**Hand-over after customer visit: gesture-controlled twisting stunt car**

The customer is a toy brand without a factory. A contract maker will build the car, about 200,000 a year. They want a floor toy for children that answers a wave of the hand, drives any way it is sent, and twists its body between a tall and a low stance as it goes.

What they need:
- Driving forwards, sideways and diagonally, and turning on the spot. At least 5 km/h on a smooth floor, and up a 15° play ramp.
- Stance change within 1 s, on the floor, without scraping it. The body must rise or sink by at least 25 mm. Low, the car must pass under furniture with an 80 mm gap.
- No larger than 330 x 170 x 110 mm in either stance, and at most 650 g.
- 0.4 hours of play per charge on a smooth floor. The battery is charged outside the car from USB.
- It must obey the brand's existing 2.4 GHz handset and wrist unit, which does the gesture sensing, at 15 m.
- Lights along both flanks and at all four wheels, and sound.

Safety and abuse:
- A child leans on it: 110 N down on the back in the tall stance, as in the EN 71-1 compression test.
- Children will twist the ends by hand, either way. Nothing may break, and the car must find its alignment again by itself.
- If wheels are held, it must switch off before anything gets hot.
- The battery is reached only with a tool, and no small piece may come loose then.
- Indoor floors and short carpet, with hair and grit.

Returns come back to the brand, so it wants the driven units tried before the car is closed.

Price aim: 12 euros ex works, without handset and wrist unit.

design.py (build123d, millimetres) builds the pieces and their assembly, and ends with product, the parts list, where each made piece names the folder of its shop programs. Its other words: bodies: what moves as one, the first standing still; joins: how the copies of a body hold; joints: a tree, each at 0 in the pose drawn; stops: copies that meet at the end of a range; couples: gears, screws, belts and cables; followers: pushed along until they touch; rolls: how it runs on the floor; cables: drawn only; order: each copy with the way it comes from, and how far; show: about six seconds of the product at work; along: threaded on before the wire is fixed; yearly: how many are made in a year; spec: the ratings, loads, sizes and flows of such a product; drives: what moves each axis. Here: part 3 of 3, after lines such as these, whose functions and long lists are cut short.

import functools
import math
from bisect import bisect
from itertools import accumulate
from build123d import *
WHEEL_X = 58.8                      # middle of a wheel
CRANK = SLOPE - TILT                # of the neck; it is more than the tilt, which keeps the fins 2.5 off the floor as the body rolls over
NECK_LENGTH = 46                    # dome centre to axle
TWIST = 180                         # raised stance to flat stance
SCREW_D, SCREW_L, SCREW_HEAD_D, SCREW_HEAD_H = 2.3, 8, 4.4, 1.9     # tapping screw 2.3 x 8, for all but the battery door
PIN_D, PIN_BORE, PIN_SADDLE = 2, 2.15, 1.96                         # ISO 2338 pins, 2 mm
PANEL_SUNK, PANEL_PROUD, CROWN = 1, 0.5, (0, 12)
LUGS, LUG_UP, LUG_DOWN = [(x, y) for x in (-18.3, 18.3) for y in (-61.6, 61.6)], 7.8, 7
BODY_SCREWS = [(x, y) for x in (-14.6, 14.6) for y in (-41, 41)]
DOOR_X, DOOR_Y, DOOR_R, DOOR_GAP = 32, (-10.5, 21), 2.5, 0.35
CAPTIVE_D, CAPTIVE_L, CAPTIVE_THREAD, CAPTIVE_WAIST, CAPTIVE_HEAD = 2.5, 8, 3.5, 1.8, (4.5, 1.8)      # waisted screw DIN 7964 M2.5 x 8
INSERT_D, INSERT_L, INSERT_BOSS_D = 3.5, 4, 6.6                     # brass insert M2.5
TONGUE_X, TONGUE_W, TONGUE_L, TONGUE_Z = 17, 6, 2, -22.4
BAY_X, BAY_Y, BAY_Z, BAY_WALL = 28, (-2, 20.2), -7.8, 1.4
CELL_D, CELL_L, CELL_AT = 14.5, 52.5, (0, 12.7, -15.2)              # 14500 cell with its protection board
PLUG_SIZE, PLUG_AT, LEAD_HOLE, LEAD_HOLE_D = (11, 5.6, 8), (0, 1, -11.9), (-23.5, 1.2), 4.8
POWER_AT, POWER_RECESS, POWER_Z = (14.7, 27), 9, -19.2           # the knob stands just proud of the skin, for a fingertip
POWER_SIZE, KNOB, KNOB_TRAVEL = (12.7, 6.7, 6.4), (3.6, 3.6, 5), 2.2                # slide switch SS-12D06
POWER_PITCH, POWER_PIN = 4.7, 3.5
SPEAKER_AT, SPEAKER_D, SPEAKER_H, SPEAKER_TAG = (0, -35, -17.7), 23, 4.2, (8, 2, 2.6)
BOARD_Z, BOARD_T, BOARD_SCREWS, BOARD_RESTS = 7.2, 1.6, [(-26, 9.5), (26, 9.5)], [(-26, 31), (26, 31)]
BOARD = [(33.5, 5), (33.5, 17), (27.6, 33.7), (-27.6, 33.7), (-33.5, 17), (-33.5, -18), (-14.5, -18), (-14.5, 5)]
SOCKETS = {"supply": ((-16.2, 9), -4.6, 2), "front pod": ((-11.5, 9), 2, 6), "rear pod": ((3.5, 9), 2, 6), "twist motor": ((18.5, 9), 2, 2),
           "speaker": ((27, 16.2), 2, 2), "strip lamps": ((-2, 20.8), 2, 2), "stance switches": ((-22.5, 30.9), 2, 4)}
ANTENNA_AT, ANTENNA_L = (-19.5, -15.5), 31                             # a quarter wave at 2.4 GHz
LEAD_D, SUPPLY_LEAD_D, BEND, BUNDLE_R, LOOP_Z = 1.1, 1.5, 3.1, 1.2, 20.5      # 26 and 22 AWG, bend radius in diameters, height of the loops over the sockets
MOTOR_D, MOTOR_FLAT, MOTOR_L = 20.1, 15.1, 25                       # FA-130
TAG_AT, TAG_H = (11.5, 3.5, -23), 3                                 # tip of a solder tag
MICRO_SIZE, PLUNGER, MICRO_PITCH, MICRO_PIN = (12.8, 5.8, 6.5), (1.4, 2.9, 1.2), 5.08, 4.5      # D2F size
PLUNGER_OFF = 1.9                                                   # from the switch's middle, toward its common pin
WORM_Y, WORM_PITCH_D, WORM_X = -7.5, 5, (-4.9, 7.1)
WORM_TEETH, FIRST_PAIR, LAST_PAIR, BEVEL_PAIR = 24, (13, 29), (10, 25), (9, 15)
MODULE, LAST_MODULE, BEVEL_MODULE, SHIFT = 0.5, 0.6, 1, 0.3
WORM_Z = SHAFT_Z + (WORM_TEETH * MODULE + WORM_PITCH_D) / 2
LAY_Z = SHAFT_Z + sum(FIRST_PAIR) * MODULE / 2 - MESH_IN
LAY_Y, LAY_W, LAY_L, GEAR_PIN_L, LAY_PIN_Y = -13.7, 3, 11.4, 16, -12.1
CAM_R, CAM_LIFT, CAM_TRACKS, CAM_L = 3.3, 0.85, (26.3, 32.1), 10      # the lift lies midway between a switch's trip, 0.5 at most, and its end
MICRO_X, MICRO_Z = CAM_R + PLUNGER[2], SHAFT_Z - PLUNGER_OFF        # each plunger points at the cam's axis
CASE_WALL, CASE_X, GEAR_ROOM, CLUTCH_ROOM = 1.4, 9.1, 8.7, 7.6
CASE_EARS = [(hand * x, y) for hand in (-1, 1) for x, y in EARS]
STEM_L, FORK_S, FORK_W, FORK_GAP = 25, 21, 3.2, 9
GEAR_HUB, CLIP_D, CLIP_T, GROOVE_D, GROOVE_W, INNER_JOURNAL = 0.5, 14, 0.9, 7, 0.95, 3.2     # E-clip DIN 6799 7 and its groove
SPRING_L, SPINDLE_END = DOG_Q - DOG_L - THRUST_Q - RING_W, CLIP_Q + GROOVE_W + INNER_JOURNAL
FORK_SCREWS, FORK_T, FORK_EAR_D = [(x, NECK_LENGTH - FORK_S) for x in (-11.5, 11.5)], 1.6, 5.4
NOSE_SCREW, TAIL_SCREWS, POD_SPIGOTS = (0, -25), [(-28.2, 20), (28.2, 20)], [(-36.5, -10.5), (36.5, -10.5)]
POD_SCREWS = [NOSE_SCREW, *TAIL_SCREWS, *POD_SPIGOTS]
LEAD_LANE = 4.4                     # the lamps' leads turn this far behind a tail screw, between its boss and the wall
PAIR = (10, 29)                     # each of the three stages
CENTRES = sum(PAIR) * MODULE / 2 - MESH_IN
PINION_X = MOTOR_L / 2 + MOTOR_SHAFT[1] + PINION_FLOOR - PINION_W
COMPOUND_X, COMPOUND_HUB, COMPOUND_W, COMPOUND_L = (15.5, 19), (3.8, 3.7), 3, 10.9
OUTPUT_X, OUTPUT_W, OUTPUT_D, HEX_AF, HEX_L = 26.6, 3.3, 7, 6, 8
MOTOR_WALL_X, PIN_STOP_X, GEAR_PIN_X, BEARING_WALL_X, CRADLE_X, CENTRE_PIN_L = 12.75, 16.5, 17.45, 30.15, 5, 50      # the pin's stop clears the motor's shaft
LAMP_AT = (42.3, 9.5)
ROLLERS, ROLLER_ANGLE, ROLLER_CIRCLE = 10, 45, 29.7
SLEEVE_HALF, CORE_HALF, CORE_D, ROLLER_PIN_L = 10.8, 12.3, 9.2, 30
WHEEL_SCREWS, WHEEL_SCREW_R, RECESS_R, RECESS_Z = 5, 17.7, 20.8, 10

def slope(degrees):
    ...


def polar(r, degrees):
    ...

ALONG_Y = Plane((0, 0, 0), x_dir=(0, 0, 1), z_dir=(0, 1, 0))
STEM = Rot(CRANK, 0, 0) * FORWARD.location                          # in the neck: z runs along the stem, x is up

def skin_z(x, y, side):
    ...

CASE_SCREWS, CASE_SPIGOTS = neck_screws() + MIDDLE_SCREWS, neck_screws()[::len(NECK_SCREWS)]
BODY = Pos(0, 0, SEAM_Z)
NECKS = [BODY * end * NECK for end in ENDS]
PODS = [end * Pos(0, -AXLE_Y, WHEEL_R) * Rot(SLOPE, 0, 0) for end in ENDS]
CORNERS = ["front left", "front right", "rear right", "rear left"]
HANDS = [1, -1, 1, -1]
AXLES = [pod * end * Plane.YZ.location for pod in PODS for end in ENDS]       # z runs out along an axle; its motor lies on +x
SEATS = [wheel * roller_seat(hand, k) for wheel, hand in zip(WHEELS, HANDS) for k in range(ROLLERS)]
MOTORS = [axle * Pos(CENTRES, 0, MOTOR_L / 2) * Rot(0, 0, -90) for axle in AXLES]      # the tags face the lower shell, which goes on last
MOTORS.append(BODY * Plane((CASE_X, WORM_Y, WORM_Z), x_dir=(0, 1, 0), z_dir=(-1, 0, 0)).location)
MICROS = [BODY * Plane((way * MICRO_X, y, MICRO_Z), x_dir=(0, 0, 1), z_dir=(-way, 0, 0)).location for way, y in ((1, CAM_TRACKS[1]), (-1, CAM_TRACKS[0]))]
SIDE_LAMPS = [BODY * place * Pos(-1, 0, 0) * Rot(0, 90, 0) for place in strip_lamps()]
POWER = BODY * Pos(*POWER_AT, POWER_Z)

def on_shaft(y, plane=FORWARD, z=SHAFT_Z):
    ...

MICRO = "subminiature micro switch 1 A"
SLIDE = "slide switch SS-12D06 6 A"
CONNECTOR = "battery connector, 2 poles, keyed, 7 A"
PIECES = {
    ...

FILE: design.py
    "Worm": {"bought": "worm module 0.5, 1 start, 6 x 12, blind bore 2", "finish": "brass", "material": "brass", "grams": 1.6},
    "Capacitor": {"bought": "ceramic disc capacitor 100 nF 50 V", "finish": "#c8742c plastic", "material": "ceramic", "grams": 0.1},
    "Battery": {"bought": "lithium-ion battery pack 14500, 3.7 V 0.5 Ah, 15 C, with 7 A protection board and thermistor", "finish": "blue plastic", "grams": 19},
    "Battery socket": {"bought": CONNECTOR, "finish": "black plastic", "material": "PA6", "grams": 0.5},
    "Battery plug": {"bought": CONNECTOR, "finish": "black plastic", "material": "PA6", "grams": 0.5},
    "Power switch": {"bought": SLIDE, "finish": "black plastic", "grams": 1.2},
    "Switch knob": {"bought": SLIDE, "finish": "black plastic", "grams": 0.2},
    "Stance switch": {"bought": MICRO, "finish": "black plastic", "grams": 0.6},
    "Switch plunger": {"bought": MICRO, "finish": "white plastic", "grams": 0.05},
    "Speaker": {"bought": "speaker 23 mm, 8 ohm 0.5 W", "finish": "steel", "grams": 2.5},
    "Wheel lamp": {"bought": "LED 3", "finish": "clear"}, "Strip lamp": {"bought": "LED 3", "finish": "clear"},      # blue, wide-angle (120 degrees)
    "Spring clip": {"bought": f"DIN6799 {GROOVE_D}"}, "Door insert": {"bought": f"INSERT M{CAPTIVE_D}x{INSERT_L}"},
    "Door screw": {"bought": f"captive screw DIN 7964 M{CAPTIVE_D} x {CAPTIVE_L}, waisted, cross recess", "finish": "zinc steel", "material": "steel", "grams": 0.4,
                   "threads": [{"male": True, "d": CAPTIVE_D, "pitch": 0.45, "from": [0, 0, CAPTIVE_THREAD - CAPTIVE_L], "to": [0, 0, -CAPTIVE_L]}]},
    "Centre pin": {"bought": f"ISO2338 {PIN_D}x{CENTRE_PIN_L}"}, "Gear pin": {"bought": f"ISO2338 {PIN_D}x{GEAR_PIN_L}"}, "Roller pin": {"bought": f"ISO2338 {PIN_D}x{ROLLER_PIN_L}"},
    **{f"{kind} screw": {"bought": f"TAPPING {SCREW_D}x{SCREW_L}"} for kind in ("Wheel", "Axle", "Pod", "Case", "Mounting", "Board", "Body")},
}


def copies(piece, *numbers):
    return [f"{piece}-{n}" for n in numbers]


def at(place, *point):
    return list((place * Pos(*point)).position)


def way(place, *direction):
    return list((place * Pos(*direction)).position - place.position)


def frame(k, which):
    return f"{'Right' if HANDS[k] > 0 else 'Left'} hand {which} frame-{k // 2 + 1}"


def batch(piece, k, count):
    """The copies of the k-th wheel, pod or body, each of which has that many."""
    return copies(piece, *range(k * count + 1, (k + 1) * count + 1))


def hinge(name, on, moves, place, axis, **more):
    return {"name": name, "type": "hinge", "on": on, "moves": moves, "at": at(place, 0, 0, 0), "axis": list(axis), **more}


X, Y, Z, POD_NAMES = [1, 0, 0], [0, 1, 0], [0, 0, 1], ["front", "rear"]
POD_SCREW_COUNT = len(POD_SCREWS + FORK_SCREWS)
back = lambda direction: [-v for v in direction]

BODIES = {"front pod": [], "rear pod": [],
          "body": [*(f"{piece}-1" for piece in ("Belly shell", "Upper shell", "Top panel", "Left light strip", "Right light strip", "Battery door", "Door screw", "Door insert", "Battery", "Battery socket",
                                                "Battery plug", "Power switch", "Speaker", "Main board", "Left twist case", "Right twist case")),
                   "Motor-5", "Capacitor-5", "Gear pin-5", *copies("Stance switch", 1, 2), *copies("Board screw", 1, 2), *batch("Strip lamp", 0, len(SIDE_LAMPS)),
                   *batch("Case screw", 0, len(CASE_SCREWS)), *batch("Mounting screw", 0, len(CASE_EARS)), *batch("Body screw", 0, len(BODY_SCREWS + LUGS))],
          "power knob": ["Switch knob-1"], "raised plunger": ["Switch plunger-1"], "flat plunger": ["Switch plunger-2"],
          "twist rotor": ["Motor shaft-5", "Worm-1"], "worm wheel": ["Worm wheel-1"], "lay gear": ["Lay gear-1"],
          "twist shaft": ["Twist shaft-1", "Shaft gear-1", "Stance cam-1", "Bevel pinion-1", "Bevel pinion-2"]}
JOINTS = [hinge("front twist", "front pod", "body", NECKS[0], way(NECKS[0], 0, -1, 0), range=[0, TWIST]),
          hinge("rear twist", "body", "rear pod", NECKS[1], way(NECKS[1], 0, -1, 0), range=[0, TWIST]),
          hinge("twist shaft", "body", "twist shaft", on_shaft(0), Y), hinge("lay gear", "body", "lay gear", on_shaft(LAY_Y, z=LAY_Z), Y),
          hinge("worm wheel", "body", "worm wheel", on_shaft(WORM_Y), Y), hinge("twist rotor", "body", "twist rotor", MOTORS[4], X),
          {"name": "power", "type": "slide", "on": "body", "moves": "power knob", "at": at(POWER, 0, 0, 0), "axis": X, "range": [0, KNOB_TRAVEL], "holds_by": ["Switch knob-1", "Power switch-1"]},
          *({"name": f"{stance} plunger", "type": "slide", "on": "body", "moves": f"{stance} plunger", "at": at(place, PLUNGER_OFF, 0, 0), "axis": way(place, 0, 0, 1), "range": travel}
            for stance, place, travel in zip(("raised", "flat"), MICROS, ([0, CAM_LIFT], [-CAM_LIFT, 0])))]
COUPLES = [{"follows": "twist shaft", "drive": "front twist", "ratio": -BEVEL_PAIR[1] / BEVEL_PAIR[0], "between": ["Bevel pinion-1", "Neck gear-1"]},
           {"follows": "rear twist", "drive": "twist shaft", "ratio": -BEVEL_PAIR[0] / BEVEL_PAIR[1], "between": ["Neck gear-2", "Bevel pinion-2"]},
           {"follows": "lay gear", "drive": "twist shaft", "ratio": -LAST_PAIR[1] / LAST_PAIR[0], "between": ["Lay gear-1", "Shaft gear-1"]},
           {"follows": "worm wheel", "drive": "lay gear", "ratio": -FIRST_PAIR[1] / FIRST_PAIR[0], "between": ["Worm wheel-1", "Lay gear-1"]},
           {"follows": "twist rotor", "drive": "worm wheel", "ratio": -WORM_TEETH, "between": ["Worm-1", "Worm wheel-1"]}]
# When a stance switch closes, the controller slows the motor and runs the spindles' lugs onto their stops.
STOPS = [{"joint": f"{pod} twist", "at": end, "between": [f"Neck spindle-{n}", "Right twist case-1"]} for n, pod in enumerate(POD_NAMES, 1) for end in (0, TWIST)]
# Twist: 0.0035 N m at stall x 223 x 0.37 efficiency, greased. Wheels: 0.0035 N m x 24.4 x 0.75; 2900 degrees a second on a smooth floor, 3200 unloaded.
DRIVES = [{"joint": "front twist", "by": ["Motor-5", "Motor shaft-5"], "rated": 0.08, "peak": 0.29, "speed": 240}]
JOINS = [["Top panel-1", "Upper shell-1", "stake"], ["Speaker-1", "Belly shell-1", "glue"], ["Worm-1", "Motor shaft-5", "press"],
         *([piece, "Twist shaft-1", "press"] for piece in ("Shaft gear-1", "Stance cam-1", "Bevel pinion-1", "Bevel pinion-2")),
         ["Stance switch-1", "Left twist case-1", "press"], ["Stance switch-2", "Right twist case-1", "press"], ["Door insert-1", "Belly shell-1", "press"],
         *([lamp, "Belly shell-1", "glue"] for lamp in batch("Strip lamp", 0, len(SIDE_LAMPS))),
         *([f"Capacitor-{n}", f"Motor-{n}", "solder"] for n in range(1, 6))]
# A neck gear turns with its spindle until the pod is forced, and then slips on it
for n, pod in enumerate(POD_NAMES, 1):
    BODIES[f"{pod} pod"] = [*(f"{piece}-{n}" for piece in ("Upper pod shell", "Lower pod shell", "Neck spindle", "Neck gear", "Clutch dog", "Clutch spring", "Spring clip", "Neck collar", "Neck bracket", "Centre pin")),
                            *(copy for piece in ("Motor", "Capacitor", "Gear pin", "Wheel lamp") for copy in batch(piece, n - 1, 2)), *batch("Pod screw", n - 1, POD_SCREW_COUNT)]
for k, (corner, axle) in enumerate(zip(CORNERS, AXLES)):
    n, pod, ratio = k + 1, f"{POD_NAMES[k // 2]} pod", -PAIR[1] / PAIR[0]
    train = [("wheel", [f"Output shaft-{n}", frame(k, "inner"), frame(k, "outer"), f"Hub ring-{n}", f"Axle screw-{n}", *batch("Wheel screw", k, WHEEL_SCREWS), *batch("Roller pin", k, ROLLERS)], (0, 0, WHEEL_X)),
             ("second gear", [f"Compound gear-{n + 4}"], (-CENTRES, 0, OUTPUT_X)), ("first gear", [f"Compound gear-{n}"], (0, 0, PINION_X)), ("rotor", [f"Motor pinion-{n}", f"Motor shaft-{n}"], (CENTRES, 0, 0))]
    BODIES.update({f"{corner} {name}": pieces for name, pieces, _ in train})
    JOINTS += [hinge(f"{corner} {name}", pod, f"{corner} {name}", axle * Pos(centre), X) for name, _, centre in train]
    COUPLES += [{"follows": f"{corner} {fast[0]}", "drive": f"{corner} {slow[0]}", "ratio": ratio, "between": [fast[1][0], slow[1][0]]} for slow, fast in zip(train, train[1:])]
    DRIVES.append({"joint": f"{corner} wheel", "by": [f"Motor-{n}", f"Motor shaft-{n}"], "rated": 0.02, "peak": 0.06, "speed": 2900})
    JOINS.append([f"Motor pinion-{n}", f"Motor shaft-{n}", "press"])
for n, seat in enumerate(SEATS, 1):
    BODIES[f"roller {n}"] = [f"Roller core-{n}", f"Roller sleeve-{n}"]
    JOINTS.append(hinge(f"roller {n}", f"{CORNERS[(n - 1) // ROLLERS]} wheel", f"roller {n}", seat, way(seat, 0, 0, 1)))
    JOINS.append([f"Roller sleeve-{n}", f"Roller core-{n}", "overmould"])


# ---------------------------------------------------------------- order of assembly
def put(pieces, direction=None, travel=30, **more):
    return {"put": [pieces] if isinstance(pieces, str) else list(pieces), **({"from": list(direction), "travel": travel} if direction else {}), **more}


def group(name, *steps):
    return {"group": name, "steps": list(steps)}


def motor_group(n, *more):
    return group(f"motor {n}", put([f"Motor-{n}", f"Motor shaft-{n}"]), put(f"Capacitor-{n}", way(MOTORS[n - 1], 1, 0, 0), 8), *more)


def rolled_in(piece, place, pitch_point, angle, *path):
    """A gear goes in at a slant, and rolls on its mate into its saddles. In the coordinates of place, whose z is the gear's axis."""
    return put(piece, turn={"at": at(place, *pitch_point), "axis": way(place, 0, 0, 1), "angle": angle}, path=[way(place, *move) for move in path])


def pod_steps(k):
    """A pod is built in its upper shell, one shaft after the other, closed round its neck and tried by its plug."""
    n, neck, down, drives = k + 1, NECKS[k], way(PODS[k], 0, 0, -1), (2 * k + 1, 2 * k + 2)
    units = [group(f"neck {n}", put(f"Neck spindle-{n}"), put(f"Neck collar-{n}", way(neck * STEM, 0, 0, 1), 25), put(f"Neck bracket-{n}", down, 15),
                   *(put(f"{piece}-{n}", way(neck, 0, 1, 0), 25) for piece in ("Clutch spring", "Clutch dog", "Neck gear")), put(f"Spring clip-{n}", way(neck, 0, 0, -1), 12)),
             group(f"first gears {n}", put(f"Centre pin-{n}"), *(put(f"Compound gear-{m}", way(AXLES[m - 1], 0, 0, 1), 15) for m in drives))]
    steps, wheel_r = [put(f"Upper pod shell-{n}"), put(copies("Wheel lamp", *drives), down, 15), put(f"@first gears {n}", down, 20)], CENTRES * PAIR[1] / sum(PAIR)
    for m in drives:
        axle, out = AXLES[m - 1], way(AXLES[m - 1], 0, 0, 1)
        units += [motor_group(m, put(f"Motor pinion-{m}", out, 10)), group(f"second gear {m}", put(f"Gear pin-{m}"), put(f"Compound gear-{m + 4}", out, 20))]
        steps += [put(f"@motor {m}", down, 25, aside={f"Compound gear-{m}": way(axle, 0, 0, COMPOUND_W + 1)}),
                  rolled_in(f"@second gear {m}", axle, (wheel_r - CENTRES, 0, 0), 20, (-2.6, -1.5, 0), (0, -20, 0)),
                  rolled_in(f"Output shaft-{m}", axle, (-wheel_r, 0, 0), -20, (2.6, -1.5, 0), (0, -20, 0))]
    return [*units, group(f"pod {n}", *steps, put(f"@neck {n}", down, 30), put(f"Lower pod shell-{n}", down, 25), put(batch("Pod screw", k, POD_SCREW_COUNT), down, 25))]


def wheel_steps(k):
    """The rollers are stuck into the inner frame one by one."""
    n, out, numbers = k + 1, way(AXLES[k], 0, 0, 1), range(k * ROLLERS + 1, (k + 1) * ROLLERS + 1)
    rollers = [group(f"roller {m}", put(f"Roller core-{m}"), put(f"Roller sleeve-{m}", in_place="poured"), put(f"Roller pin-{m}", way(SEATS[m - 1], 0, 0, 1), 30)) for m in numbers]
    return [*rollers, group(f"wheel {n}", put(frame(k, "inner")), *(put(f"@roller {m}", way(SEATS[m - 1], 0, 0, 1), 35) for m in numbers),
                            put(frame(k, "outer"), out), put(f"Hub ring-{n}", out, 20), put(batch("Wheel screw", k, WHEEL_SCREWS), back(out), 25)),
            put(f"@wheel {n}", out, 25), put(f"Axle screw-{n}", out, 22)]

ORDER = [*pod_steps(0), *pod_steps(1),
         group("twist shaft", put("Twist shaft-1"), put("Worm wheel-1", back(Y), 45), put("Shaft gear-1", back(Y), 30), put("Bevel pinion-1", back(Y), 12), put("Stance cam-1", Y, 25), put("Bevel pinion-2", Y, 12)),
         group("lay gear", put("Gear pin-5"), put("Lay gear-1", Y, 20)),
         group("twist train", put("@twist shaft"), put("@lay gear", Z, 12)),       # one in each gripper
         motor_group(5),
         group("right case", put("Right twist case-1"), put(["Stance switch-2", "Switch plunger-2"], X, 25)),
         # The worm is pressed on its motor beforehand, and screwed into mesh with it, through the hole for the motor's boss
         group("chassis", put("Left twist case-1"), put(["Stance switch-1", "Switch plunger-1"], back(X), 25), put("@motor 5", X, 25), put("@twist train", back(X), 25),
               put("Worm-1", back(X), 16, lead=math.pi * MODULE, at=at(MOTORS[4], 0, 0, 0)),
               *(rolled_in(f"@pod {n}", neck * ALONG_Y.location, (-7, -side, 0), -20 * side, (3, -4 * side, 0), (0, -70 * side, 0)) for n, neck, side in zip((1, 2), NECKS, (1, -1))),
               put("@right case", back(X), 25), put(batch("Case screw", 0, len(CASE_SCREWS)), back(X), 20)),
         group("top", put("Upper shell-1"), put("Top panel-1", Z, 20)),
         put("Belly shell-1"), put("Door insert-1", Z), put("Speaker-1", Z, 35), put(["Power switch-1", "Switch knob-1"], Z, 35), put(batch("Strip lamp", 0, len(SIDE_LAMPS)), Z, 15),
         put("@chassis", Z, 70), put(batch("Mounting screw", 0, len(CASE_EARS)), Z),
         # The twist drive is run from stop to stop here, before board and back go on
         put(["Left light strip-1", "Right light strip-1"], Z), put("Main board-1", Z), put(copies("Board screw", 1, 2), Z), put("@top", Z), put(batch("Body screw", 0, len(BODY_SCREWS + LUGS)), back(Z), 35),
         *(step for k in range(4) for step in wheel_steps(k)),
         # The socket hangs on its leads from the time the board is wired, and the plug comes on the cell's leads
         put(["Battery socket-1", "Battery plug-1"], back(Z), 20), put("Battery-1", back(Z), 22),
         put("Battery door-1", turn={"at": at(BODY, 0, DOOR_Y[0], TONGUE_Z - 0.6), "axis": X, "angle": -10}, path=[[0, 2.4, -0.4], [0, 0, -15]]), put("Door screw-1", back(Z), 15)]


# ---------------------------------------------------------------- wiring
def lead(colour, corners, d=LEAD_D):
    """A wire that runs straight from corner to corner, and is bent round each."""
    ways = [(b - a).normalized() for (_, a), (_, b) in zip(corners, corners[1:])]
    through = [(*corners[0], ways[0])]
    for (body, point), before, after in zip(corners[1:], ways, ways[1:]):
        reach = BEND * d * slope(before.get_angle(after) / 2)
        through += [(body, point - before * reach, before), (body, point + after * reach, after)]
    return {"d": d, "finish": f"{colour} plastic", "through": [[body, list(point), list(heading)] for body, point, heading in [*through, (*corners[-1], ways[-1])]]}


def corners(*points, body="body", place=BODY):
    return [(body, (place * Pos(point)).position) for point in points]


def socket_pin(name, k):
    (x, y), pitch, _ = SOCKETS[name]
    return x + k * pitch, y


def plugged(name, k, z=LOOP_Z):
    """The last two corners of a lead: above pin k of a socket, and on it."""
    return corners((*socket_pin(name, k), z), (*socket_pin(name, k), BOARD_Z + BOARD_T))


def pod_leads(k):
    """Six leads in a ring through the hollow neck: a pair for each motor, and a pair for both lamps. They are soldered to motors and lamps on the bench,
    before these are laid in. Their crimp contacts are threaded through the spindle one by one, and only then latched in the keyed plug.
    The lamps' leads run along the wall, behind the tail screws' bosses, which keep them off the gears."""
    name, rise, cables = f"{POD_NAMES[k]} pod", NECK_LENGTH - STEM_L - 2.5, []
    in_pod = lambda *points: corners(*points, body=name, place=PODS[k])
    tag = lambda hand, way: (-hand * (-TAG_AT[2] - MOTOR_L / 2), hand * CENTRES + way * (TAG_AT[1] + 0.4), 0.3 - TAG_AT[0])
    to_motor = lambda hand, way, lane: [tag(hand, way), (lane, tag(hand, way)[1] - 1, -12.4), (lane, rise, -13)]
    boss_x, boss_y = TAIL_SCREWS[1]
    to_lamp = lambda hand, way, z: [(hand * (LAMP_AT[0] - 3.8), LAMP_AT[1] + way * 1.27, 0.3), (hand * 35, 17.5, z), (hand * boss_x, boss_y + LEAD_LANE, z), (hand * 17, rise + 1.2, z)]
    routes = [(150, [tag(1, 1), (-3.2, rise, -11.6)]), (210, to_motor(1, -1, -1.6)), (270, to_motor(-1, -1, 0)), (330, to_motor(-1, 1, 1.6)), (90, to_lamp(1, -1, 2.2)), (30, to_lamp(1, 1, 1))]
    for pin, (angle, route) in enumerate(routes):
        u, w = polar(BUNDLE_R, angle)
        knee = in_pod(*route, (u, rise, w), (u, NECK_LENGTH + w * slope(CRANK / 2), w))
        exit_q, lane = SPINDLE_END + (6, 8)[k] - 0.6 * w, socket_pin(name, pin)[0]
        over = corners((lane * 0.6, (-28.5, 26)[k], LOOP_Z))
        cables.append(lead(("red", "black")[pin % 2], knee + corners((u, exit_q, w), place=NECKS[k]) + over + plugged(name, pin)))
    return cables + [lead(colour, in_pod(*to_lamp(1, way, z), (0, rise + 1.2, z + 2), *to_lamp(-1, way, z)[::-1])) for colour, way, z in (("red", -1, 4.6), ("black", 1, 3.4))]


def body_leads():
    cables, low = [], LOOP_Z - 1
    for k, colour in enumerate(("red", "black")):
        way, beside = 1 - 2 * k, 1.3 * k
        pad = (SPEAKER_TAG[0], SPEAKER_AT[1] - way * SPEAKER_TAG[1], SPEAKER_AT[2] + SPEAKER_TAG[2])
        cables.append(lead(colour, corners(pad, (12 + beside, pad[1], pad[2] + 3), (12 + beside, pad[1], LOOP_Z - 3), (16 + beside, 14 - beside, low)) + plugged("speaker", k, low - k)))
        # the stance switches, by their common and their normally open pin
        for first, hand, y in ((0, -1, CAM_TRACKS[0]), (2, 1, CAM_TRACKS[1])):
            z, x, behind = MICRO_Z + k * MICRO_PITCH, hand * (MICRO_X + MICRO_SIZE[2] + MICRO_PIN - 0.5), BOARD[2][1] + 2
            up = [(hand * (21 - 2 * k), behind, z + 2), (hand * (14 - beside), behind, low), *([(4, 31 + beside, LOOP_Z + 1)] if hand > 0 else [])]
            cables.append(lead(colour, corners((x, y, z), *up) + plugged("stance switches", first + k, low)))
        # the strips' lamps, side by side on one chain
        left_front, left_rear, right_front, right_rear = (tuple((lamp * Pos(-way * 1.27, 0, -3.8)).position - BODY.position) for lamp in SIDE_LAMPS)
        under = lambda hand: [(hand * (12.5 + beside), y, BAY_Z + BAY_WALL + 1.6) for y in (-21, 9)]
        cables += [lead(colour, corners(left_front, (14 - beside, -22.5, 2 - beside), (14 - beside, -20, low)) + plugged("strip lamps", k, LOOP_Z + 2)),
                   lead(colour, corners(left_front, *under(1), left_rear)), lead(colour, corners(right_front, *under(-1), right_rear)),
                   lead(colour, corners(left_rear, *((x, 17.4, 2.9 - beside) for x in (9, -9)), right_rear))]
        z = PLUG_AT[2] + way * 1.3
        cables.append(lead(colour, corners((CELL_L / 2 - 1.5, CELL_AT[1] - 6.4 + 0.5 * way, z), (CELL_L / 2 - 4.5, PLUG_AT[1], z), (PLUG_SIZE[0] - 4, PLUG_AT[1], z)), SUPPLY_LEAD_D))
    tag_x, tag_y = CASE_X - TAG_AT[2], WORM_Y + TAG_AT[0] - 0.3
    from_socket = lambda way, z: corners((-PLUG_SIZE[0], PLUG_AT[1], PLUG_AT[2] - way * 1.3), (LEAD_HOLE[0] - 0.2 - way * 0.8, LEAD_HOLE[1], PLUG_AT[2] - way * 1.3), (LEAD_HOLE[0] - 0.2 - way * 0.8, LEAD_HOLE[1], z))
    switch_pin = lambda k: (POWER_AT[0] + k * POWER_PITCH, POWER_AT[1], POWER_Z + POWER_SIZE[2] + POWER_PIN - 0.4)
    return cables + [
        lead("red", corners((tag_x, tag_y, WORM_Z + TAG_AT[1]), (tag_x - 3, tag_y + 2, LOOP_Z - 3)) + plugged("twist motor", 1)),
        lead("black", corners((tag_x, tag_y, WORM_Z - TAG_AT[1]), (23.5, tag_y, WORM_Z - TAG_AT[1] - 1.5), (23.5, tag_y, low)) + plugged("twist motor", 0)),
        lead("black", from_socket(-1, -1.5) + corners((-12, 0.5, 3), (-12, -0.2, LOOP_Z + 1.5)) + plugged("supply", 1, LOOP_Z + 1.5), SUPPLY_LEAD_D),
        lead("red", from_socket(1, 0) + corners((-12, 12, 4), (-8, 20.8, 4.4), (15, 20.8, 4.4), (15, 25, -2), switch_pin(0)), SUPPLY_LEAD_D),
        lead("red", corners(switch_pin(1), (17.4, 24, -1), (15.6, 19, 4.6), (-11, 19, 4.6), (-12, -1.6, 0), (-12.6, -1.6, low)) + plugged("supply", 0, LOOP_Z + 1.5), SUPPLY_LEAD_D),
        lead("white", corners((*ANTENNA_AT, BOARD_Z + BOARD_T), (*ANTENNA_AT, 13), (ANTENNA_AT[0] - 1.5, ANTENNA_AT[1] + 4 - ANTENNA_L, 8)))]      # the antenna, whose far end is free


product = {
    "name": "Gesture-controlled twisting stunt car, radio-controlled toy", "yearly": 200000,
    "pieces": PIECES, "bodies": BODIES, "joins": JOINS, "joints": JOINTS, "stops": STOPS, "couples": COUPLES, "drives": DRIVES,
    "followers": [{"joint": f"{stance} plunger", "between": [f"Switch plunger-{n}", "Stance cam-1"], "toward": 1} for n, stance in enumerate(("raised", "flat"), 1)],
    "rolls": {"along": back(Y), "wheels": [[f"{corner} wheel", *batch("Roller sleeve", k, ROLLERS)] for k, corner in enumerate(CORNERS)]},
    "order": ORDER,
    # Supply: 3.7 V from the 14500 pack, through its connector and the slide switch in the plus lead to the board's holes "supply". About 1 A on a smooth floor.
    # A stalled motor takes 1.1 A through bridge and shunt; all five, with speaker and lamps, 5.9 A. The switch bears 6 A, pack and connector 7 A.
    # 3.0 V, 40 mA from the board's regulator: controller, radio and stance switches. The slide switch cuts every drive.
    # Wheel motors: a DRV8833 bridge each (1.5 A, 2 A peak), by the sockets "front pod" and "rear pod", whose third pair feeds that pod's two lamps.
    # Twist motor and speaker: the two bridges of the third DRV8833, by the sockets of their names. Stance switches: controller inputs, by theirs.
    # Each motor has a shunt of 0.15 ohm, by which its bridge chops at 1.33 A. The controller reads every shunt and the bridges' fault line,
    # and shuts off a motor that has stalled for 0.5 s until its command is let go. The four lamps of the strips: 45 mA, by the socket "strip lamps".
    "cables": [*pod_leads(0), *pod_leads(1), *body_leads()],
    "show": [{"move": {"power": KNOB_TRAVEL}, "seconds": 0.3}, {"light": True, "seconds": 0.3}, {"move": {"roll": 220}, "seconds": 1.6},
             {"move": {"front twist": TWIST}, "seconds": 1.2}, {"move": {"front twist": 0}, "seconds": 1.2}, {"move": {"roll": 0}, "seconds": 1.6}],
    "spec": {"grams": 500, "size": [270, 148, 97], "volts": 3.7, "watts": 4, "run_hours": 0.4,
             "loads": [{"on": "Upper shell-1", "newtons": 110, "way": back(Z), "at": at(BODY, *CROWN, skin_z(*CROWN, 1) - PANEL_SUNK)}]},
}
